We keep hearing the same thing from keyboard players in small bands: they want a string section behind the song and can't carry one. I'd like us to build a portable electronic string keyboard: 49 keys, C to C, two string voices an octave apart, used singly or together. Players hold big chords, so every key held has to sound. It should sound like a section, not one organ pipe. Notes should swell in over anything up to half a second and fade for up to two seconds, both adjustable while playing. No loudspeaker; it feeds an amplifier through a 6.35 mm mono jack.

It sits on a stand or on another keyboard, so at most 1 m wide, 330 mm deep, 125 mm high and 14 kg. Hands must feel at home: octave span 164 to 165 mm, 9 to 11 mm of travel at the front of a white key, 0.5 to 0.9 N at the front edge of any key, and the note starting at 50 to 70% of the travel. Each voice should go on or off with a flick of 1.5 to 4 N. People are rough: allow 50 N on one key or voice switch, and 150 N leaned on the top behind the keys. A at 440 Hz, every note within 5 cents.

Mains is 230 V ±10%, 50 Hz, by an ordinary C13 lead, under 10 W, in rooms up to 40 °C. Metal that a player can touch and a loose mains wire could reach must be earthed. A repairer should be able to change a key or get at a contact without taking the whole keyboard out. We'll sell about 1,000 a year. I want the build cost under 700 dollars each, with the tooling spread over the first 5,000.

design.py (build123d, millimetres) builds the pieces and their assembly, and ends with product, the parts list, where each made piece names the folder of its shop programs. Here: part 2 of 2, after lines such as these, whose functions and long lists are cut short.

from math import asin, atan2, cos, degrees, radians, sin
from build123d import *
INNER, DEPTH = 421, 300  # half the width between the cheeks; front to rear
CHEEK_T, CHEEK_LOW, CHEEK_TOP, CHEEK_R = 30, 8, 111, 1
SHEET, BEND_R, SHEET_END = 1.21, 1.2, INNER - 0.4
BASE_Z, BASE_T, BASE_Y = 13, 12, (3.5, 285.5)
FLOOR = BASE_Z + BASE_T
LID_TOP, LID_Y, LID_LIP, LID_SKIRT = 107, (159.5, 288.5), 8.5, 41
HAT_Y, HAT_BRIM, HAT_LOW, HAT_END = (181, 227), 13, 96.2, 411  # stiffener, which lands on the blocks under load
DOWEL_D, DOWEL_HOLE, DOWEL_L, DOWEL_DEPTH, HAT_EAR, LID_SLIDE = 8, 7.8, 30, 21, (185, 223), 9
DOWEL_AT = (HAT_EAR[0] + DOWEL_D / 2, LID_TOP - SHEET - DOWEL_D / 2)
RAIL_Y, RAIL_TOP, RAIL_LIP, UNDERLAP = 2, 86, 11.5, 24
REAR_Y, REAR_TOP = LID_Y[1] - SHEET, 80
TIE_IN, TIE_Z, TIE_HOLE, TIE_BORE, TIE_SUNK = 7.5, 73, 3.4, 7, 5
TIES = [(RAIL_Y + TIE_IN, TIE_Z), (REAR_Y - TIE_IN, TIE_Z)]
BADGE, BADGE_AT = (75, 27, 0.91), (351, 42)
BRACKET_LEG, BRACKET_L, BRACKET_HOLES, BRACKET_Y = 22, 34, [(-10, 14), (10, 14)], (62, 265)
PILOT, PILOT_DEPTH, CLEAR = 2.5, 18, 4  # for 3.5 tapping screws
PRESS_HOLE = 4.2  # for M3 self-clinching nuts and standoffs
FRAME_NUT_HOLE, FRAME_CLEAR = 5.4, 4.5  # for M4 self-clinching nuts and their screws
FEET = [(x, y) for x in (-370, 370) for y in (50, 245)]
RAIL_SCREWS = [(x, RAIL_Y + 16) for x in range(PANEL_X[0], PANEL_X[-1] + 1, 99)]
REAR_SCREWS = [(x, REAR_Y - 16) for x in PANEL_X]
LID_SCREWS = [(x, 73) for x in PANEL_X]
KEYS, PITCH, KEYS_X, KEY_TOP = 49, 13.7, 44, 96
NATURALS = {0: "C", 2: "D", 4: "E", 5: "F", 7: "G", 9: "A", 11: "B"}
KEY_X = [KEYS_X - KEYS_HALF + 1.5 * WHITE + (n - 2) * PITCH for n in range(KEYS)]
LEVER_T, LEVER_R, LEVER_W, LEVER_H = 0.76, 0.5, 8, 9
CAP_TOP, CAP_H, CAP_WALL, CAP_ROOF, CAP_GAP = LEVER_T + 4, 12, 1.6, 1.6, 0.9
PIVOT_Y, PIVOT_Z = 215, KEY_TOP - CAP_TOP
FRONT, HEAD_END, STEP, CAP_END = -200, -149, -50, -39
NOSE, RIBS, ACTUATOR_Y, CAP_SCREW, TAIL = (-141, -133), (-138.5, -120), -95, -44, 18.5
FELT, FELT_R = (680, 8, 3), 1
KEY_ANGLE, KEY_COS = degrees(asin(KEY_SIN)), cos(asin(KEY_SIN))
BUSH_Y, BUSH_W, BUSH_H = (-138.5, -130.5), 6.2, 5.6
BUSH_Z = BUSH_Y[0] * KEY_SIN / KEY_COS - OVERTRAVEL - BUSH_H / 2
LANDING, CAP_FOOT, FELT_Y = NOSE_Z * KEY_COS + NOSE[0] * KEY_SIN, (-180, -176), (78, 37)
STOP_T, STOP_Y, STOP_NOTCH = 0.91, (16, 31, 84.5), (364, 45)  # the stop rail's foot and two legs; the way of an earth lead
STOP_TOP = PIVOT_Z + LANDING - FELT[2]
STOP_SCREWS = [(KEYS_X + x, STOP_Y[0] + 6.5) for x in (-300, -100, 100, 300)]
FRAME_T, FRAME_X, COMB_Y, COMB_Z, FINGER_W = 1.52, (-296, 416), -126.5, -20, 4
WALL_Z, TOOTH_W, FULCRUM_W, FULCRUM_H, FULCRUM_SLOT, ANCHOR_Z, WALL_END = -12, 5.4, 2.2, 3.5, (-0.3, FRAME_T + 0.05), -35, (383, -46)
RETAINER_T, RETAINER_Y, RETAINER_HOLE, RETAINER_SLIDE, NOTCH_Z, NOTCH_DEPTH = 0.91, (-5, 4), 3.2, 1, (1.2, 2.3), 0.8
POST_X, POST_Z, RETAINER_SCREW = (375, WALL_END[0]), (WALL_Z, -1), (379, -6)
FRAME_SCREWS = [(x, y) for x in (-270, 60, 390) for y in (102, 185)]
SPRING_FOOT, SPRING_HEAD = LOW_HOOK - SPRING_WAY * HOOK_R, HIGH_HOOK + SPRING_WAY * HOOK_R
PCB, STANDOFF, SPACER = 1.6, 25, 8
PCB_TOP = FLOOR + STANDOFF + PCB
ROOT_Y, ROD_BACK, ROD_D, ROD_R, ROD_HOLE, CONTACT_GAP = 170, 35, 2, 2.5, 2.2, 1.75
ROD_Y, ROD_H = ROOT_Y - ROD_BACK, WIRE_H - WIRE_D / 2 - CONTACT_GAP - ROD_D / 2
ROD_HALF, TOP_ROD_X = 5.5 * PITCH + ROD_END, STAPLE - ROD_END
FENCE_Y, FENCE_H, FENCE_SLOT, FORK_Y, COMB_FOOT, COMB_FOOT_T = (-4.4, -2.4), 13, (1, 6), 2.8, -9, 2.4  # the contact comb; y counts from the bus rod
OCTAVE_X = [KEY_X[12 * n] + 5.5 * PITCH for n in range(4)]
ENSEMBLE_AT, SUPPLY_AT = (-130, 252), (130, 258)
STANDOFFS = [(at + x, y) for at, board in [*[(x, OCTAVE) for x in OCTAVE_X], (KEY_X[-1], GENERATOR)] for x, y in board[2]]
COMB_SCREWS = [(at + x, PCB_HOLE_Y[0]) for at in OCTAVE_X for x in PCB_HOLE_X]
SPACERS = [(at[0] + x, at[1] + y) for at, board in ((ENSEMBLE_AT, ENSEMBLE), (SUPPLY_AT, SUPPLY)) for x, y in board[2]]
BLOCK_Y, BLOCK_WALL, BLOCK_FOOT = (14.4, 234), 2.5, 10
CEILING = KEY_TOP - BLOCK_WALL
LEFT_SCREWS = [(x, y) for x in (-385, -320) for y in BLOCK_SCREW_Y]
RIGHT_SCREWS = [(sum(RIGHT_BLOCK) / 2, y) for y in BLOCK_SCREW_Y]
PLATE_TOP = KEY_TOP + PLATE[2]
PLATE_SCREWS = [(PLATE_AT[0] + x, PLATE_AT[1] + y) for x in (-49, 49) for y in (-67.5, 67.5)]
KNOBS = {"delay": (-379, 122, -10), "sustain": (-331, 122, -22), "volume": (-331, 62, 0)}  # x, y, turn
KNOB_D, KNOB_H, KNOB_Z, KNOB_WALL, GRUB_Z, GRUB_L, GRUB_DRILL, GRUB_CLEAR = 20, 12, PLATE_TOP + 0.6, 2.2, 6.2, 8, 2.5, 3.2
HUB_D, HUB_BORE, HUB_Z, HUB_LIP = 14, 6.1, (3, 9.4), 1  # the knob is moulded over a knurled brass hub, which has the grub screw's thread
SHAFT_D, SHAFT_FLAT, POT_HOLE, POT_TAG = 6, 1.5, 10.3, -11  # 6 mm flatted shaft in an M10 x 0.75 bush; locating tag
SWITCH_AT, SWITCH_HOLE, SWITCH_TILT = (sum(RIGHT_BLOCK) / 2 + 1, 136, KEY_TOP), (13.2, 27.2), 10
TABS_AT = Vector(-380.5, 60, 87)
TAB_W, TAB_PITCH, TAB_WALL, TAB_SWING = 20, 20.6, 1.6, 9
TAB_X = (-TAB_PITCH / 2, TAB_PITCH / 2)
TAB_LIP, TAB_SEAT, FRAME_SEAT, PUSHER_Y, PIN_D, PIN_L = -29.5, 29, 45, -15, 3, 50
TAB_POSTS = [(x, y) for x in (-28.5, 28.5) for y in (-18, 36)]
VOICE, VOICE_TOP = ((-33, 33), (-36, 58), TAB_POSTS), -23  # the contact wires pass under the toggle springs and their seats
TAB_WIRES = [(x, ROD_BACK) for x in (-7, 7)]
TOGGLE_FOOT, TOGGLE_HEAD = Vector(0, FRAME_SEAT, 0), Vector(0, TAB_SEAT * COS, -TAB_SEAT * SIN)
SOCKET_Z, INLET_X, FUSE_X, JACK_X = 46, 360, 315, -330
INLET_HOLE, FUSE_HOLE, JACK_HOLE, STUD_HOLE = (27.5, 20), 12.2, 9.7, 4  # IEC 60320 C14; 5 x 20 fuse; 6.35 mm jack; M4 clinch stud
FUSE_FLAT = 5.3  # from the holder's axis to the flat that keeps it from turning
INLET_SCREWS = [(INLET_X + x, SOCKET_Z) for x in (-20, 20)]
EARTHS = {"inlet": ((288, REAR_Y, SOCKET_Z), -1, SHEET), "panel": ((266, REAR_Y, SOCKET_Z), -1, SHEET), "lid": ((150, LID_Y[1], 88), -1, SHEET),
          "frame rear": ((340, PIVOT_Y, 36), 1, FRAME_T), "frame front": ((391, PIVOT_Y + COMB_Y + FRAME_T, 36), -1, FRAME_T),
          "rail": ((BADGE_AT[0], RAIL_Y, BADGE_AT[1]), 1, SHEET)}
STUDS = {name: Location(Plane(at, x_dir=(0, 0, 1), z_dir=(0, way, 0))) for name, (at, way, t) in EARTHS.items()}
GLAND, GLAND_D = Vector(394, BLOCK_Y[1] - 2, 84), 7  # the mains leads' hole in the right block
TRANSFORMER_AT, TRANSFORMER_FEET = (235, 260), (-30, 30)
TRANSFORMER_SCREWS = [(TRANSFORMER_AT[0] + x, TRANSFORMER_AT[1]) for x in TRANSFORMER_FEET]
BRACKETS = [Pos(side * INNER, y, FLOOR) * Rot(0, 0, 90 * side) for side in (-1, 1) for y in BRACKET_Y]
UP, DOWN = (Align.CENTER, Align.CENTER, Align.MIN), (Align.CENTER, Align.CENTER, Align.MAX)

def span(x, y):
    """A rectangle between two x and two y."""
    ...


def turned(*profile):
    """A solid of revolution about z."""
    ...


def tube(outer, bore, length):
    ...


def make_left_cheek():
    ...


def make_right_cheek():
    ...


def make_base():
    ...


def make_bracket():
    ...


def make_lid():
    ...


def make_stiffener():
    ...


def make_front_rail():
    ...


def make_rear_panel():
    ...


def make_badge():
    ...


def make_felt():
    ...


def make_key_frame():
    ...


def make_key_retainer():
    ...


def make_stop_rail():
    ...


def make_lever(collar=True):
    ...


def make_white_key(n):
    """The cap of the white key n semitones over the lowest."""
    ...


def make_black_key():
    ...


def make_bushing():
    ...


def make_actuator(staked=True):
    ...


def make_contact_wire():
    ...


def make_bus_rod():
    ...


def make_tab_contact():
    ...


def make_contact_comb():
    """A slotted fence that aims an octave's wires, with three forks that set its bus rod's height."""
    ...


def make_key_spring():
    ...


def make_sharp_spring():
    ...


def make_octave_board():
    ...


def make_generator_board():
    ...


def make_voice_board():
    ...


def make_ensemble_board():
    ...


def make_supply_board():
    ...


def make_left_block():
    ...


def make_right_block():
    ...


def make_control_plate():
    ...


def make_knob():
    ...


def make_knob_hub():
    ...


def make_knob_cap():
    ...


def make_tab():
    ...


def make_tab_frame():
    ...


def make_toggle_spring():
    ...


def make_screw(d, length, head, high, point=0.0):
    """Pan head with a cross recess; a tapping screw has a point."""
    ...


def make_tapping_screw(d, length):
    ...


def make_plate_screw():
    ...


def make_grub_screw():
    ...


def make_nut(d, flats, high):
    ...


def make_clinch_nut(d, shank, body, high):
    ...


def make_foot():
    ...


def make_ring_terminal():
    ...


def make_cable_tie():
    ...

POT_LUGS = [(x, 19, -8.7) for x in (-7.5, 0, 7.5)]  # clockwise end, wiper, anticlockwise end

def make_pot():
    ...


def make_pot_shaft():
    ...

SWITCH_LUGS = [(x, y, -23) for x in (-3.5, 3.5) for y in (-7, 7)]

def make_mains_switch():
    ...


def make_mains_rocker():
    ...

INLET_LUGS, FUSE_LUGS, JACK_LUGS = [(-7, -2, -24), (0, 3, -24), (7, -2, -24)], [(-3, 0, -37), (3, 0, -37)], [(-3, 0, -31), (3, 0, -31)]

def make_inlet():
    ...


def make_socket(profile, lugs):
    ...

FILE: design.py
def make_fuse_holder():
    with BuildPart() as holder:
        add(make_socket([(0, 8), (5.5, 8), (5.5, 3), (7.5, 3), (7.5, 0), (6, 0), (6, -12), (5.5, -12), (5.5, -33), (0, -33)], FUSE_LUGS))
        extrude(span((FUSE_FLAT, FUSE_HOLE), (-FUSE_HOLE, FUSE_HOLE)), -33, mode=Mode.SUBTRACT)
    return holder.part


def make_jack():
    return make_socket([(3.2, 6), (4.75, 6), (4.75, -SHEET), (8, -SHEET), (8, -27), (0, -27), (0, -25), (3.2, -25)], JACK_LUGS)


TRANSFORMER_LUGS = [(x, y, 36) for y in (15, -15) for x in (-8, 8)]  # primary at the rear, secondary in front


def make_transformer():
    with BuildPart() as transformer:
        Box(72, 17, 1, align=UP)
        Box(49, 17, 41, align=UP)
        with Locations((0, 0, 20)):
            Box(31, 36, 24)
        with Locations(*[(x, y, z - 2) for x, y, z in TRANSFORMER_LUGS]):
            Box(2.8, 0.6, 6)
        with Locations(*[(x, 0) for x in TRANSFORMER_FEET]):
            Hole(CLEAR / 2)
    return transformer.part


# Connectors on the boards; all are polarised, and only those that may be swapped are alike on one board
CHAIN_IN, CHAIN_OUT, GENERATOR_OUT, GENERATOR_POWER = (63.2, 205), (-63.2, 205), (22, 196), (25, 206.3)
VOICE_IN, VOICE_OUT, VOICE_POT = (28, -3), (28, 18), (28, 48)
ENSEMBLE_J = {"voice": (-131, -22), "delay": (-114, -22), "volume": (-100, -22), "jack": (-133, 22), "power": (132, -21.5)}
SUPPLY_J = {"in": (23, -16), "generator": (-24, -16), "ensemble": (-24, 16)}


if __name__ == "__main__":
    def on_top(places, z):
        return [Pos(x, y, z) for x, y in places]

    def below(places, z):
        return [Pos(x, y, z) * Rot(180, 0, 0) for x, y in places]

    def at_rear(places, y=REAR_Y):
        return [Pos(x, y, z) * Rot(-90, 0, 180) for x, z in places]

    def copies(piece, places):
        return [place * piece for place in places]

    def between(foot, head):
        return Pos(foot) * Rot(degrees(atan2(foot.Y - head.Y, head.Z - foot.Z)), 0, 0)

    keys = [Pos(x, PIVOT_Y, PIVOT_Z) for x in KEY_X]
    notes = [NATURALS.get(n % 12, "sharp") for n in range(KEYS - 1)] + ["top C"]
    caps = {note: [key for key, other in zip(keys, notes) if other == note] for note in notes}
    key_springs = [key * between(SPRING_FOOT, SPRING_HEAD) * Rot(0, 0, 90) for key in keys]
    ties = [Pos(side * INNER, y, z) * Rot(0, 90 * side, 0) for y, z in TIES for side in (-1, 1)]
    keybed = Pos(0, PIVOT_Y, PIVOT_Z)
    key_screws = [key * Pos(0, CAP_SCREW, LEVER_T + CAP_ROOF) for key in keys] + [keybed * at_rear([RETAINER_SCREW], FRAME_T + RETAINER_T)[0]]
    tabs = [Pos(TABS_AT) * Pos(x, 0) for x in TAB_X]
    knobs = [Pos(x, y) * Rot(0, 0, turn) for x, y, turn in KNOBS.values()]
    pots = on_top([k[:2] for k in KNOBS.values()], CEILING)
    voice = Pos(TABS_AT) * Pos(0, 0, VOICE_TOP)
    inlet, fuse, jack = at_rear([(x, SOCKET_Z) for x in (INLET_X, FUSE_X, JACK_X)])
    inside = Pos(0, 0, -SHEET) * Rot(180, 0, 0)
    transformer = Pos(*TRANSFORMER_AT, FLOOR)
    earth_rings = {name: STUDS[name] * Pos(0, 0, t + 0.8) for name, (at, way, t) in EARTHS.items()}
    wood_screws = (on_top(STOP_SCREWS, FLOOR + STOP_T) + [b * Pos(x, y, SHEET) for b in BRACKETS for x, y in BRACKET_HOLES]
                   + on_top(TRANSFORMER_SCREWS, FLOOR + 1) + below(REAR_SCREWS + RAIL_SCREWS, BASE_Z - SHEET))
    long_screws = [b * Pos(x, SHEET, z) * Rot(-90, 0, 0) for b in BRACKETS for x, z in BRACKET_HOLES] + below(FEET, BASE_Z - 6)
    m3_screws = ([Pos(x, y, PCB_TOP + COMB_FOOT_T * ((x, y) in COMB_SCREWS)) for x, y in STANDOFFS]
                 + at_rear(INLET_SCREWS, REAR_Y + 3) + at_rear(LID_SCREWS, LID_Y[1]))

    assembly = Compound(children=[
        Pos(0, 0, BASE_Z) * make_base(),  # Base-1
        Pos(-INNER, 0, 0) * make_left_cheek(),  # Left cheek-1
        Pos(INNER, 0, 0) * make_right_cheek(),  # Right cheek-1
        *copies(make_bracket(), BRACKETS),  # Bracket
        *copies(turned((0, 0), (DOWEL_D / 2, 0), (DOWEL_D / 2, DOWEL_L), (0, DOWEL_L)), [Pos(s * (INNER + DOWEL_DEPTH), *DOWEL_AT) * Rot(0, -90 * s, 0) for s in (-1, 1)]),  # Dowel
        Pos() * make_lid(),  # Lid-1
        Pos() * make_stiffener(),  # Stiffener-1
        *copies(make_felt(), [Pos(KEYS_X, LID_Y[0] + SHEET, KEY_TOP + 0.7 + FELT[1] / 2) * Rot(-90, 0, 0), *[Pos(KEYS_X, y, STOP_TOP) for y in FELT_Y]]),  # Felt
        Pos() * make_front_rail(),  # Front rail-1
        Pos(BADGE_AT[0], RAIL_Y, BADGE_AT[1]) * Rot(90, 0, 0) * make_badge(),  # Badge-1
        Pos() * make_rear_panel(),  # Rear panel-1
        *copies(make_foot(), on_top(FEET, BASE_Z)),  # Foot
        keybed * make_key_frame(),  # Key frame-1
        keybed * make_key_retainer(),  # Key retainer-1
        Pos() * make_stop_rail(),  # Stop rail-1

        *copies(make_bushing(), [key * Pos(0, 0, BUSH_Z) for key in keys]),  # Bushing
        *copies(make_lever(), keys),  # Lever
        *copies(make_actuator(), [key * Pos(0, ACTUATOR_Y) for key in keys]),  # Actuator
        *copies(make_key_spring(), [place for place, note in zip(key_springs, notes) if note != "sharp"]),  # Key spring
        *copies(make_sharp_spring(), [place for place, note in zip(key_springs, notes) if note == "sharp"]),  # Sharp spring
        *copies(make_white_key(0), caps["C"]),  # Key C
        *copies(make_white_key(2), caps["D"]),  # Key D
        *copies(make_white_key(4), caps["E"]),  # Key E
        *copies(make_white_key(5), caps["F"]),  # Key F
        *copies(make_white_key(7), caps["G"]),  # Key G
        *copies(make_white_key(9), caps["A"]),  # Key A
        *copies(make_white_key(11), caps["B"]),  # Key B
        *copies(make_white_key(KEYS - 1), caps["top C"]),  # Key top C
        *copies(make_black_key(), caps["sharp"]),  # Key sharp
        *copies(make_tapping_screw(2.2, 6.5), key_screws),  # Key screw
        *copies(tube(PRESS_HOLE, 3, STANDOFF), on_top(STANDOFFS, FLOOR)),  # Standoff
        *copies(make_octave_board(), [Pos(x, 0, PCB_TOP - PCB) for x in OCTAVE_X]),  # Octave board
        Pos(KEY_X[-1], 0, PCB_TOP - PCB) * make_generator_board(),  # Generator board-1
        *copies(make_contact_wire(), [Pos(x, ROOT_Y, PCB_TOP) for x in KEY_X] + [voice * Pos(p) for p in TAB_WIRES]),  # Contact wire
        *copies(make_bus_rod(), [Pos(x, ROD_Y, PCB_TOP) for x in OCTAVE_X]),  # Bus rod
        *copies(make_contact_comb(), [Pos(x, ROD_Y, PCB_TOP) for x in OCTAVE_X]),  # Contact comb
        Pos() * make_left_block(),  # Left block-1
        Pos() * make_right_block(),  # Right block-1
        Pos(0, 0, KEY_TOP) * make_control_plate(),  # Control plate-1
        *copies(make_plate_screw(), on_top(PLATE_SCREWS, PLATE_TOP)),  # Plate screw
        *copies(make_pot(), pots),  # Potentiometer
        *copies(make_pot_shaft(), [k * Pos(0, 0, CEILING) for k in knobs]),  # Potentiometer shaft
        *copies(make_nut(10, 12, 2), [p * Pos(0, 0, PLATE_TOP - CEILING) for p in pots]),  # Bush nut
        *copies(make_knob(), [k * Pos(0, 0, KNOB_Z) for k in knobs]),  # Knob
        *copies(make_knob_hub(), [k * Pos(0, 0, KNOB_Z) for k in knobs]),  # Knob hub
        *copies(make_knob_cap(), [k * Pos(0, 0, KNOB_Z + KNOB_H) for k in knobs]),  # Knob cap
        *copies(make_grub_screw(), [k * Pos(0, -SHAFT_FLAT - GRUB_L, KNOB_Z + GRUB_Z) * Rot(90, 0, 0) for k in knobs]),  # Grub screw
        Pos(TABS_AT) * make_tab_frame(),  # Tab frame-1
        *copies(make_tab(), [tab * Rot(-TAB_SWING, 0, 0) for tab in tabs]),  # Voice tab
        Pos(TABS_AT) * Rot(0, 90, 0) * Pos(0, 0, -PIN_L / 2) * turned((0, 0), (1.2, 0), (PIN_D / 2, 0.3), (PIN_D / 2, PIN_L - 0.3), (1.2, PIN_L), (0, PIN_L)),  # Tab pin-1
        *copies(make_toggle_spring(), [tab * between(TOGGLE_FOOT, TOGGLE_HEAD) for tab in tabs]),  # Toggle spring
        voice * Pos(0, 0, -PCB) * make_voice_board(),  # Voice board-1
        *copies(make_tab_contact(), [voice, Pos(KEY_X[-1] + TOP_ROD_X, ROD_Y, PCB_TOP)]),  # Tab contact
        *copies(make_tapping_screw(2.9, 32), [voice * place for place in below(TAB_POSTS, -PCB)]),  # Tab frame screw
        Pos(SWITCH_AT) * make_mains_switch(),  # Mains switch-1
        Pos(SWITCH_AT) * Rot(-SWITCH_TILT, 0, 0) * make_mains_rocker(),  # Mains rocker-1
        Pos(*ENSEMBLE_AT, FLOOR + SPACER) * make_ensemble_board(),  # Ensemble board-1
        Pos(*SUPPLY_AT, FLOOR + SPACER) * make_supply_board(),  # Supply board-1
        *copies(tube(6, 3.2, SPACER), on_top(SPACERS, FLOOR)),  # Spacer
        *copies(make_tapping_screw(2.9, 19), on_top(SPACERS, FLOOR + SPACER + PCB)),  # Board screw
        transformer * make_transformer(),  # Transformer-1
        inlet * make_inlet(),  # Mains inlet-1
        fuse * make_fuse_holder(),  # Fuse holder-1
        fuse * inside * make_nut(12, 15, 3),  # Fuse holder nut-1
        jack * make_jack(),  # Output jack-1
        jack * make_nut(9.5, 13, 2.4),  # Jack nut-1
        *copies(turned((0, 0), (2, 0), (2, 9.5), (1.55, 10), (0, 10)), STUDS.values()),  # Earth stud
        *copies(tube(8, 4.3, 0.8), [ring * Pos(0, 0, -0.8) for ring in earth_rings.values()]),  # Toothed washer
        *copies(make_ring_terminal(), earth_rings.values()),  # Ring terminal
        *copies(make_nut(4, 7, 3.2), [ring * Pos(0, 0, 0.8) for ring in earth_rings.values()]),  # Earth nut
        *copies(make_cable_tie(), [Pos(GLAND) * Pos(0, y) * Rot(90, 0, 0) for y in (-2, 4.5)]),  # Cable tie
        *copies(make_clinch_nut(3, PRESS_HOLE, 6.3, 1.5), [place * inside for place in ties + at_rear(INLET_SCREWS + LID_SCREWS)]),  # Clinch nut
        *copies(make_clinch_nut(4, FRAME_NUT_HOLE, 7.9, 2), on_top(FRAME_SCREWS, FLOOR + FRAME_T)),  # Frame nut
        *copies(make_screw(4, 16, 8, 3.1), below(FRAME_SCREWS, BASE_Z)),  # Frame screw
        *copies(make_screw(3, 30, 5.6, 2.4), [tie * Pos(0, 0, CHEEK_T - TIE_SUNK) for tie in ties]),  # Cheek screw
        *copies(make_screw(3, 8, 5.6, 2.4), m3_screws),  # Screw
        *copies(make_tapping_screw(3.5, 9.5), wood_screws),  # Base screw
        *copies(make_tapping_screw(3.5, 16), long_screws),  # Long screw
        *copies(make_tapping_screw(2.2, 13), on_top(LEFT_SCREWS + RIGHT_SCREWS, FLOOR + BLOCK_WALL)),  # Block screw
    ])

    def named(piece, first, last=None):
        """Copies first to last of a piece, or all up to first."""
        return [f"{piece}-{n}" for n in (range(first, last + 1) if last else range(1, first + 1))]

    def made(folder, material, finish, **more):
        return {"folder": folder, "material": material, "finish": finish, **more}

    def thread(male, d, pitch, z0, z1):
        return [{"male": male, "d": d, "pitch": pitch, "from": [0, 0, z0], "to": [0, 0, z1]}]

    def put(names, way=(0, 0, 1), travel=60, **more):
        return {"put": [names] if isinstance(names, str) else names, "from": way, "travel": travel, **more}

    def point(place, at=(0, 0, 0)):
        return (place * Pos(at)).position

    def lead(d, colour, *points):
        p = [Vector(q) for q in points]
        ways = [(b - a).normalized() for a, b in zip(p[:1] + p, p[1:] + p[-1:])]
        return {"d": d, "finish": f"{colour} plastic", "through": [["case", q, way] for q, way in zip(p, ways)]}

    def loom(d, colour, *corners):
        """A lead of several cores: straight runs, joined by bends of over three times its size."""
        runs = Wire(FilletPolyline(*corners, radius=3 * d + 0.5).edges()).order_edges()
        marks = [(run, t) for run in runs for t in (0, 0.5)] + [(runs[-1], 1)]
        return {"d": d, "finish": f"{colour} plastic", "through": [["case", run @ t, run % t] for run, t in marks]}

    def plug(board, at, z, x=0, y=0, pitch=2.5, rise=14):
        """A connector's pin, so many pitches from its middle, and a point above it."""
        return [Vector(board[0] + at[0] + pitch * x, board[1] + at[1] + pitch * y, z + up) for up in (2, rise)]

    def ribbon(x, at):
        """The top of a boxed header, whose angled socket lets the ribbon out to the front, and a point ahead of it."""
        return [Vector(x + at[0], at[1] - ahead, PCB_TOP + up) for ahead, up in ((0, 8), (19, 15.5))]

    def earthed(name):
        """The steps that fit an earth stud with its washer, terminal and nut."""
        n, way = list(EARTHS).index(name) + 1, EARTHS[name][1]
        return [put(f"Earth stud-{n}", (0, -way, 0), 12), *[put(f"{piece}-{n}", (0, way, 0), 12) for piece in ("Toothed washer", "Ring terminal", "Earth nut")]]

    X, LEFT, BACK, FORE, UNDER = (1, 0, 0), (-1, 0, 0), (0, 1, 0), (0, -1, 0), (0, 0, -1)
    GREY, BLACK, STEEL = "#4f545c paint", "#161616 plastic", "steel DC01"
    POT = "potentiometer 10k linear, 24 mm, 6 mm flatted shaft, M10x0.75 bush"
    ROCKER = "lit rocker switch, two poles, 250 V 4 A"
    cap_names = [f"Key {note}-{notes[:n + 1].count(note)}" for n, note in enumerate(notes)]
    sharps = [notes[:n + 1].count("sharp") for n in range(KEYS)]
    spring_names = [f"Sharp spring-{sharps[n]}" if note == "sharp" else f"Key spring-{n + 1 - sharps[n]}" for n, note in enumerate(notes)]
    numbers = range(1, KEYS + 1)
    voices = list(enumerate(("viola", "violin"), 1))
    controls = list(enumerate(KNOBS, 1))
    low_pcb, voice_z, voice_at = FLOOR + SPACER + PCB, TABS_AT.Z + VOICE_TOP, (TABS_AT.X, TABS_AT.Y)
    live, earth, neutral = [point(inlet, lug) for lug in INLET_LUGS]
    switch_lugs = [Vector(SWITCH_AT) + Vector(lug) for lug in SWITCH_LUGS]
    tag = {name: point(ring, (11, 0, 0.4)) for name, ring in earth_rings.items()}

    def to_switch(n):
        """The way of a mains lead through the right block's rear wall, high over the boards, to a lug of the switch."""
        hole, lug = GLAND + Vector(1.2 if n > 1 else -1.2, 0, 1.2 if n % 2 else -1.2), switch_lugs[n]
        below_lugs = [] if n % 2 else [(lug.X, lug.Y + 16, lug.Z - 4)]
        return [*[hole + (0, y, 0) for y in (16, 8, -8, -16)], *below_lugs, lug + (0, 5, -1.5), lug]

    def to_left_block(z):
        return [(-285, 226, z), (-305, 212, z)]

    def chord(down, *pitches):
        return {f"key {n}": down * KEY_ANGLE for n in pitches}

    product = {
        "name": "49-key string machine",
        "yearly": 1000,
        "pieces": {
            "Base": made("base", "plywood", "black paint"),
            "Left cheek": made("left_cheek", "beech", "#1e1f21 paint"),
            "Right cheek": made("right_cheek", "beech", "#1e1f21 paint"),
            "Bracket": made("bracket", STEEL, "zinc steel"),
            "Lid": made("lid", STEEL, GREY),
            "Stiffener": made("stiffener", STEEL, "zinc steel"),
            "Front rail": made("front_rail", STEEL, GREY),
            "Rear panel": made("rear_panel", STEEL, GREY),
            "Felt": made("felt", "felt", "black felt"),
            "Badge": made("badge", "aluminium 5052-H32", "#26282c paint"),
            "Key frame": made("key_frame", STEEL, "zinc steel"),
            "Key retainer": made("key_retainer", STEEL, "zinc steel"),
            "Stop rail": made("stop_rail", STEEL, "black paint"),
            "Bushing": made("bushing", "rubber NBR", "grey rubber"),  # runs in silicone grease
            "Lever": made("lever", STEEL, "zinc steel"),
            "Actuator": made("actuator", "acetal (POM)", "white plastic", set=True),
            "Key spring": made("key_spring", "spring steel", "steel"),
            "Sharp spring": made("sharp_spring", "spring steel", "blackened steel"),
            **{f"Key {note}": made("key_" + note.lower().replace(" ", "_"), "ABS", BLACK if note == "sharp" else "#f4f4f6 plastic") for note in caps},
            "Contact wire": made("contact_wire", "phosphor bronze", "silver", flexible=True),
            "Bus rod": made("bus_rod", "brass C260", "silver"),
            "Tab contact": made("tab_contact", "brass C260", "silver"),
            "Contact comb": made("contact_comb", "ABS", "white plastic"),
            **{f"{name} board": made(f"{name.lower()}_board", "FR4", "green") for name in ("Octave", "Generator", "Voice", "Ensemble", "Supply")},
            "Left block": made("left_block", "ABS V0", BLACK),
            "Right block": made("right_block", "ABS V0", BLACK),
            "Control plate": made("control_plate", "aluminium 5052-H32", "#4a4740 paint"),
            "Knob": made("knob", "ABS", BLACK),
            "Knob hub": made("knob_hub", "brass C360", "brass", threads=[{"male": False, "d": 3, "pitch": 0.5, "from": [0, -HUB_D / 2, GRUB_Z], "to": [0, -HUB_BORE / 2, GRUB_Z]}]),
            "Knob cap": made("knob_cap", "aluminium 6061-T6", "aluminium"),
            "Voice tab": made("voice_tab", "ABS", "#e6e3d3 plastic"),
            "Tab frame": made("tab_frame", "ABS", BLACK),
            "Toggle spring": made("toggle_spring", "spring steel", "steel"),
            "Key screw": {"bought": "TAPPING 2.2x6.5"},
            "Screw": {"bought": "ISO7045 M3x8"},
            "Frame screw": {"bought": "ISO7045 M4x16"},
            "Frame nut": {"bought": "CLINCH M4"},
            "Cheek screw": {"bought": "ISO7045 M3x30"},
            "Dowel": {"bought": "fluted beech dowel 8 x 30", "material": "beech", "finish": "beech"},
            "Earth stud": {"bought": "STUD M4x10"},
            "Toothed washer": {"bought": "toothed lock washer DIN 6798 A4.3", "material": "spring steel", "finish": "zinc steel"},
            "Earth nut": {"bought": "ISO4032 M4"},
            "Grub screw": {"bought": "ISO4026 M3x8"},
            "Base screw": {"bought": "TAPPING 3.5x9.5"},
            "Long screw": {"bought": "TAPPING 3.5x16"},
            "Block screw": {"bought": "TAPPING 2.2x13"},
            "Board screw": {"bought": "TAPPING 2.9x19"},
            "Tab frame screw": {"bought": "TAPPING 2.9x32"},
            "Plate screw": {"bought": "countersunk tapping screw ISO 7050 2.2x9.5", "material": "steel", "finish": "blackened steel", "threads": thread(True, 2.2, -0.8, -1.1, -9.5)},
            "Standoff": {"bought": "STANDOFF M3x25"},
            "Clinch nut": {"bought": "CLINCH M3"},
            "Tab pin": {"bought": "ISO2338 3x50"},
            "Spacer": {"bought": "nylon spacer 6 x 3.2 x 8", "material": "PA6", "finish": "white plastic"},
            "Foot": {"bought": "screw-on rubber foot 25 x 13", "material": "rubber", "finish": "black rubber"},
            "Ring terminal": {"bought": "ring terminal M4", "material": "brass", "finish": "tin"},
            "Cable tie": {"bought": "cable tie 2.5 x 100", "material": "PA6", "finish": "white plastic"},
            "Potentiometer": {"bought": POT, "material": "steel", "finish": "zinc steel", "grams": 12, "threads": thread(True, 10, 0.75, 0, 7)},
            "Potentiometer shaft": {"bought": POT, "material": "PA6", "finish": BLACK, "grams": 1},
            "Bush nut": {"bought": "panel nut M10x0.75, 12 across flats", "material": "steel", "finish": "zinc steel", "threads": thread(False, 10, 0.75, 0, 2)},
            "Mains switch": {"bought": ROCKER, "material": "PA6", "finish": BLACK, "grams": 6},
            "Mains rocker": {"bought": ROCKER, "material": "PC", "finish": "#b0141e plastic", "grams": 1},
            "Transformer": {"bought": "safety transformer EI48, 230 V to 15 V, 6 VA, with thermal fuse", "material": "steel", "finish": "zinc steel", "grams": 250},
            "Mains inlet": {"bought": "appliance inlet IEC 60320 C14, 250 V 10 A", "material": "PA6", "finish": BLACK, "grams": 10},
            "Fuse holder": {"bought": "panel fuse holder 5x20 for a D hole, with fuse T63 mA 250 V", "material": "bakelite", "finish": BLACK, "grams": 7, "threads": thread(True, 12, 1, 0, -12)},
            "Fuse holder nut": {"bought": "panel nut M12x1", "material": "PA6", "finish": BLACK, "threads": thread(False, 12, 1, 0, 3)},
            "Output jack": {"bought": "6.35 mm mono jack socket", "material": "PA6", "finish": BLACK, "grams": 8, "threads": thread(True, 9.5, 0.79, -SHEET, 6)},
            "Jack nut": {"bought": "panel nut 3/8-32", "material": "steel", "finish": "nickel", "threads": thread(False, 9.5, 0.79, 0, 2.4)},
        },
        "bodies": {
            "case": ["Base-1"],
            **{f"key {n}": [f"Lever-{n}", f"Actuator-{n}", f"Key screw-{n}", cap_names[n - 1]] for n in numbers},
            **{name: [f"Voice tab-{n}"] for n, name in voices},
            **{name: [f"{piece}-{n}" for piece in ("Knob", "Knob hub", "Knob cap", "Grub screw", "Potentiometer shaft")] for n, name in controls},
            "mains": ["Mains rocker-1"],
        },
        "joins": [
            *[[f"Bushing-{n}", "Key frame-1", "press"] for n in numbers],
            *[[f"Actuator-{n}", f"Lever-{n}", "stake"] for n in numbers],
            *[[wire, board, "solder"] for wire, board in zip(named("Contact wire", KEYS + 2), sorted(named("Octave board", 4) * 12) + ["Generator board-1"] + ["Voice board-1"] * 2)],
            # Standoffs, nuts and studs clinch into their sheets
            *[[standoff, "Key frame-1", "press"] for standoff in named("Standoff", len(STANDOFFS)) + named("Frame nut", len(FRAME_SCREWS))],
            *[[nut, "Front rail-1" if n < 2 else "Rear panel-1", "press"] for n, nut in enumerate(named("Clinch nut", 11))],
            *[[f"Earth stud-{n}", f"{sheet}-1", "press"] for n, sheet in enumerate(("Rear panel", "Rear panel", "Lid", "Key frame", "Key frame", "Front rail"), 1)],
            *[[f"Knob-{n}", f"Knob hub-{n}", "overmould"] for n, name in controls],
            *[[f"Knob cap-{n}", f"Knob-{n}", "glue"] for n, name in controls],
            *[[f"Bus rod-{n}", f"Octave board-{n}", "solder"] for n in range(1, 5)],
            ["Tab contact-1", "Voice board-1", "solder"], ["Tab contact-2", "Generator board-1", "solder"], ["Mains switch-1", "Right block-1", "snap"],
            ["Stiffener-1", "Lid-1", "glue"], ["Felt-1", "Lid-1", "glue"], ["Felt-2", "Stop rail-1", "glue"], ["Felt-3", "Stop rail-1", "glue"],
            ["Badge-1", "Front rail-1", "glue"], ["Dowel-1", "Left cheek-1", "press"], ["Dowel-2", "Right cheek-1", "press"],
        ],
        "joints": [
            *[{"name": f"key {n}", "type": "hinge", "on": "case", "moves": f"key {n}", "at": point(keys[n - 1]), "axis": X, "range": [0, KEY_ANGLE]} for n in numbers],
            *[{"name": name, "type": "hinge", "on": "case", "moves": name, "at": point(tabs[n - 1]), "axis": X, "range": [0, 2 * TAB_SWING],
               "holds_by": [f"Toggle spring-{n}", f"Voice tab-{n}"]} for n, name in voices],
            *[{"name": name, "type": "hinge", "on": "case", "moves": name, "at": point(pots[n - 1]), "axis": UNDER, "range": [KNOBS[name][2] - 150, KNOBS[name][2] + 150],
               "holds_by": [f"Potentiometer-{n}", f"Potentiometer shaft-{n}"]} for n, name in controls],
            {"name": "mains", "type": "hinge", "on": "case", "moves": "mains", "at": SWITCH_AT, "axis": X, "range": [0, 2 * SWITCH_TILT], "holds_by": ["Mains switch-1", "Mains rocker-1"]},
        ],
        "stops": [
            *[{"joint": f"key {n}", "at": at, "between": [f"Lever-{n}", stop]} for n in numbers for at, stop in ((0, f"Bushing-{n}"), (KEY_ANGLE, "Felt-2"))],
            *[{"joint": f"key {n}", "at": KEY_ANGLE, "between": [cap, "Felt-3"]} for n, cap in zip(numbers, cap_names) if "sharp" not in cap],
            *[{"joint": name, "at": at, "between": [f"Voice tab-{n}", stop]} for n, name in voices for at, stop in ((0, "Left block-1"), (2 * TAB_SWING, "Tab frame-1"))],
        ],
        "springs": [
            *[{"copy": spring_names[n - 1], "from": ["case", point(keys[n - 1], SPRING_FOOT)], "to": [f"key {n}", point(keys[n - 1], SPRING_HEAD)]} for n in numbers],
            *[{"copy": f"Toggle spring-{n}", "from": ["case", point(tabs[n - 1], TOGGLE_FOOT)], "to": [name, point(tabs[n - 1], TOGGLE_HEAD)]} for n, name in voices],
        ],
        # Each wire meets the bus rod or the tab contact at 60% of the travel; only what bends it is named
        "bends": [[f"Contact wire-{n}", f"Actuator-{n}"] for n in numbers] + [[f"Contact wire-{KEYS + n}", f"Voice tab-{n}"] for n, name in voices],

        "cables": [
            # Mains: inlet, fuse, both poles of the switch, transformer
            lead(2.2, "brown", live, (364, 251, 42), (340, 243, 44), (322, 240, 46), point(fuse, FUSE_LUGS[0])),
            lead(2.2, "brown", point(fuse, FUSE_LUGS[1]), (320, 242, 54), (365, 256, 76), *to_switch(0)),
            lead(2.2, "blue", neutral, (355, 253, 47), (372, 252, 54), (390, 260, 74), *to_switch(2)),
            lead(2.2, "brown", point(transformer, TRANSFORMER_LUGS[0]), (240, 272, 76), (370, 262, 85), *to_switch(1)),
            lead(2.2, "blue", point(transformer, TRANSFORMER_LUGS[1]), (255, 275, 74), (374, 265, 85), *to_switch(3)),
            # Earth: to its own stud; from the panel to the lid, with a loop to lay it aside, and through the key frame to the front rail
            lead(2.2, "#9ab52a", earth, (350, 256, 62), (300, 268, 68), tag["inlet"]),
            lead(2.2, "#9ab52a", tag["panel"], (262, 281, 80), (215, 250, 90), (90, 250, 90), (90, 272, 90), (148, 275, 101), tag["lid"]),
            lead(2.2, "#9ab52a", tag["panel"], (272, 276, 66), (295, 236, 62), (332, 232, 51), tag["frame rear"]),
            lead(2.2, "#9ab52a", tag["frame front"], (392, 74, 50), (392, 52, 35), (378, 42, 33), (373, 28, 35), (362, 17, 45), (353, 12, 59), tag["rail"]),
            # Low voltage
            *[lead(1.6, "yellow", point(transformer, lug), (205, 244, 68), *plug(SUPPLY_AT, SUPPLY_J["in"], low_pcb, n, pitch=3.96)[::-1]) for n, lug in enumerate(TRANSFORMER_LUGS[2:])],
            lead(1.6, "black", *plug(SUPPLY_AT, SUPPLY_J["in"], low_pcb, -1, pitch=3.96), (190, 231, 48), (300, 229, 48), tag["frame rear"]),  # 0 V meets the chassis here only
            loom(3, "red", *plug(SUPPLY_AT, SUPPLY_J["generator"], low_pcb, rise=26), (135, 231, 60), (175, 233, 41), (355, 233, 41), (378, 221, 52), (411, 221, 52), (411, 219, 74.5),
                 *plug((KEY_X[-1], 0), GENERATOR_POWER, PCB_TOP, rise=23)[::-1]),
            loom(3, "red", *plug(SUPPLY_AT, SUPPLY_J["ensemble"], low_pcb, rise=26), *plug(ENSEMBLE_AT, ENSEMBLE_J["power"], low_pcb, rise=26)[::-1]),
            # The chain of pitches and voice lines, from the generator down through the octaves to the voice and ensemble boards
            loom(5, "grey", *ribbon(KEY_X[-1], GENERATOR_OUT), *ribbon(OCTAVE_X[-1], CHAIN_IN)[::-1]),
            *[loom(5, "grey", *ribbon(high, CHAIN_OUT), *ribbon(low, CHAIN_IN)[::-1]) for low, high in zip(OCTAVE_X, OCTAVE_X[1:])],
            loom(4, "grey", *ribbon(OCTAVE_X[0], CHAIN_OUT), (-310, 180, 64), (-320, 130, 56), (-334, 39, 56), (-334, 39, 90.5), *plug(voice_at, VOICE_IN, voice_z, rise=26.5)[::-1]),
            loom(3, "grey", *plug(voice_at, VOICE_OUT, voice_z, rise=25.5), (-342, 96, 89.5), (-342, 98, 62), (-335, 221.5, 42), (-289, 221.5, 42), (-282, 223, 56),
                 *plug(ENSEMBLE_AT, ENSEMBLE_J["voice"], low_pcb, rise=21)[::-1]),
            *[lead(1.6, "black", point(jack, lug), (-318, 248, 48), *plug(ENSEMBLE_AT, ENSEMBLE_J["jack"], low_pcb, n - 0.5)[::-1]) for n, lug in enumerate(JACK_LUGS)],
            *[lead(1.2, "orange", point(pots[1], lug), (-336, 144, 77), (-345, 124, 78), (-350, 114, 82), *plug(voice_at, VOICE_POT, voice_z, y=1 - n)[::-1]) for n, lug in enumerate(POT_LUGS)],
            *[lead(1.2, colour, point(pot, lug), (-325, 170, 66), *to_left_block(48)[::-1], *plug(ENSEMBLE_AT, ENSEMBLE_J[name], low_pcb, n + first)[::-1])
              for pot, name, colour, first in ((pots[0], "delay", "violet", -1.5), (pots[2], "volume", "white", -1)) for n, lug in enumerate(POT_LUGS)],
        ],
        "order": [
            {"put": ["Base-1"]},
            put(named("Foot", 4), UNDER, 20), put(named("Long screw", 9, 12), UNDER, 30),
            # Each keyboard board is soldered, regulated and tried on the bench with its own contacts
            *[{"group": f"octave {n}", "steps": [
                {"put": [f"Octave board-{n}"]}, put(f"Contact comb-{n}"), put(f"Bus rod-{n}"), put(named("Contact wire", 12 * n - 11, 12 * n))]} for n in range(1, 5)],
            {"group": "generator", "steps": [{"put": ["Generator board-1"]}, put("Tab contact-2"), put(f"Contact wire-{KEYS}")]},
            {"group": "levers", "steps": [{"put": named("Lever", KEYS)}, put(named("Actuator", KEYS), UNDER, 20)]},
            {"group": "keybed", "steps": [
                {"put": ["Key frame-1"]}, put(named("Standoff", len(STANDOFFS)), UNDER, 30), put(named("Frame nut", len(FRAME_SCREWS))),
                *earthed("frame rear"), *earthed("frame front"), put(named("Bushing", KEYS), FORE, 15),  # each is then greased
                *[step for n in range(1, 6) for step in (put(f"@octave {n}" if n < 5 else "@generator"), put(named("Screw", 4 * n - 3, 4 * n)))],
                # Tail high, a lever comes down with its actuator astride the wire, slides back under its bushing and drops on its tab
                {"put": ["@levers"], "turn": {"at": [0, PIVOT_Y + BUSH_Y[1], PIVOT_Z + FULCRUM_H / 2], "axis": X, "angle": 1.9}, "path": [[0, -6, 0], [0, 0, 50]]},
                put(spring_names, BACK, 30),  # each is hooked into the frame, then stretched to the lever
                {"put": ["Key retainer-1"], "path": [[RETAINER_SLIDE, 0, 0], [0, 0, 30]]}, put(f"Key screw-{KEYS + 1}", BACK, 20),
                *[{"put": [name for name in cap_names if ("sharp" in name) == black], "path": [[0, -3.5, 0], [0, 0, 40]]} for black in (True, False)],
                put(named("Key screw", KEYS), travel=20)]},
            put("Stop rail-1"), put(named("Felt", 2, 3)), put(named("Base screw", 4)),
            put(named("Spacer", len(SPACERS))), put(["Ensemble board-1", "Supply board-1"]), put(named("Board screw", len(SPACERS))),
            put("@keybed", travel=90), put(named("Frame screw", len(FRAME_SCREWS)), UNDER, 30),
            put("Transformer-1"), put(named("Base screw", 13, 14)),
            {"group": "left cheek", "steps": [{"put": ["Left cheek-1"]}, put(named("Bracket", 2), X, 25), put(named("Long screw", 4), X, 25)]},
            {"group": "right cheek", "steps": [{"put": ["Right cheek-1"]}, put(named("Bracket", 3, 4), LEFT, 25), put(named("Long screw", 5, 8), LEFT, 25)]},
            put("@left cheek", LEFT, 30), put("@right cheek", X, 30), put(named("Base screw", 5, 12), travel=90),
            {"group": "tabs", "steps": [{"put": ["Tab frame-1"]}, put(named("Voice tab", 2)), put("Tab pin-1", X, 60), put(named("Toggle spring", 2), UNDER, 20)]},
            {"group": "voice", "steps": [{"put": ["Voice board-1"]}, put("Tab contact-1"), put(named("Contact wire", KEYS + 1, KEYS + 2))]},
            *[{"group": f"knob {n}", "steps": [{"put": [f"Knob hub-{n}"]}, put(f"Knob-{n}")]} for n, name in controls],  # in the mould
            {"group": "left", "steps": [
                {"put": ["Left block-1"]}, put("Control plate-1"), put(named("Plate screw", 4)),
                put(named("Potentiometer", 3) + named("Potentiometer shaft", 3), UNDER, 90), put(named("Bush nut", 3)),
                put("@tabs", UNDER, 90), put("@voice", UNDER, 70), put(named("Tab frame screw", 4), UNDER, 70),
                *[put(f"@knob {n}") for n, name in controls], put(named("Knob cap", 3)),
                *[put(f"Grub screw-{n}", point(Rot(0, 0, KNOBS[name][2]), FORE), 10) for n, name in controls]]},
            # On the bench, with the block upside down, the mains leads are fitted and a tie grips them on each side of the wall
            {"group": "right", "steps": [{"put": ["Right block-1"]}, put(["Mains switch-1", "Mains rocker-1"]), {"put": named("Cable tie", 2), "in_place": "tied"}]},
            put("@left", travel=90), put("@right", travel=90), put(named("Block screw", 6), travel=90), put("Dowel-1", X, 25), put("Dowel-2", LEFT, 25),
            {"group": "rear", "steps": [
                {"put": ["Rear panel-1"]}, put("Clinch nut-3", X, 10), put("Clinch nut-4", LEFT, 10), put(named("Clinch nut", 5, 11), FORE, 20),
                put(["Mains inlet-1", "Fuse holder-1"], BACK), put("Output jack-1", FORE),
                put(named("Screw", len(STANDOFFS) + 1, len(STANDOFFS) + 2) + ["Jack nut-1"], BACK, 20), put("Fuse holder nut-1", FORE),
                *earthed("inlet"), *earthed("panel")]},
            {"group": "rail", "steps": [{"put": ["Front rail-1"]}, put("Clinch nut-1", X, 10), put("Clinch nut-2", LEFT, 10), *earthed("rail"), put("Badge-1", FORE, 10)]},
            put("@rear", BACK), put("@rail", FORE, 30), put(named("Base screw", 15, len(wood_screws)), UNDER, 20),
            put(named("Cheek screw", 4)[::2], LEFT, 35), put(named("Cheek screw", 4)[1::2], X, 35),
            {"group": "lid", "steps": [{"put": ["Lid-1"]}, *earthed("lid"), put("Felt-1", BACK, 10), put("Stiffener-1", UNDER, 50)]},
            {"put": ["@lid"], "path": [[0, LID_SLIDE, 0], [0, 0, 60]]}, put(named("Screw", len(STANDOFFS) + 3, len(m3_screws)), BACK, 20),
        ],
        "show": [
            {"move": {"mains": 2 * SWITCH_TILT}, "seconds": 0.3},
            {"light": True, "seconds": 0.2},
            {"move": {"viola": 2 * TAB_SWING, "volume": 90}, "seconds": 0.7},
            {"move": chord(1, 13, 25, 29, 32), "seconds": 0.6},
            {"move": {"violin": 2 * TAB_SWING, "sustain": 100}, "seconds": 0.8},
            {"move": chord(0, 13, 25, 29, 32) | chord(1, 11, 27, 30, 35), "seconds": 0.7},
            {"move": {"delay": -110}, "seconds": 0.7},
            {"move": chord(0, 11, 27, 30, 35) | chord(1, 9, 28, 33, 37), "seconds": 0.7},
            {"move": chord(0, 9, 28, 33, 37), "seconds": 0.6},
            {"move": {"viola": 0, "violin": 0, "volume": 0}, "seconds": 0.8},
        ],
        "spec": {
            "size": [2 * (INNER + CHEEK_T), None, None], "grams": 12600, "volts": 230, "watts": 4,
            "work": [{"drive": "key 25", "by": "finger", "out": "key 25", "travel": KEY_ANGLE}],
            "loads": [{"joint": "key 25", "newtons": 50}, {"joint": "viola", "newtons": 50},
                      {"on": cap_names[26], "newtons": 10, "way": [0, 0, 1], "at": point(keys[26], (0, FRONT + 2, CAP_TOP - 2))},
                      {"on": "Lid-1", "newtons": 150, "way": UNDER, "at": [KEYS_X, sum(HAT_Y) / 2, LID_TOP]}],
        },
    }
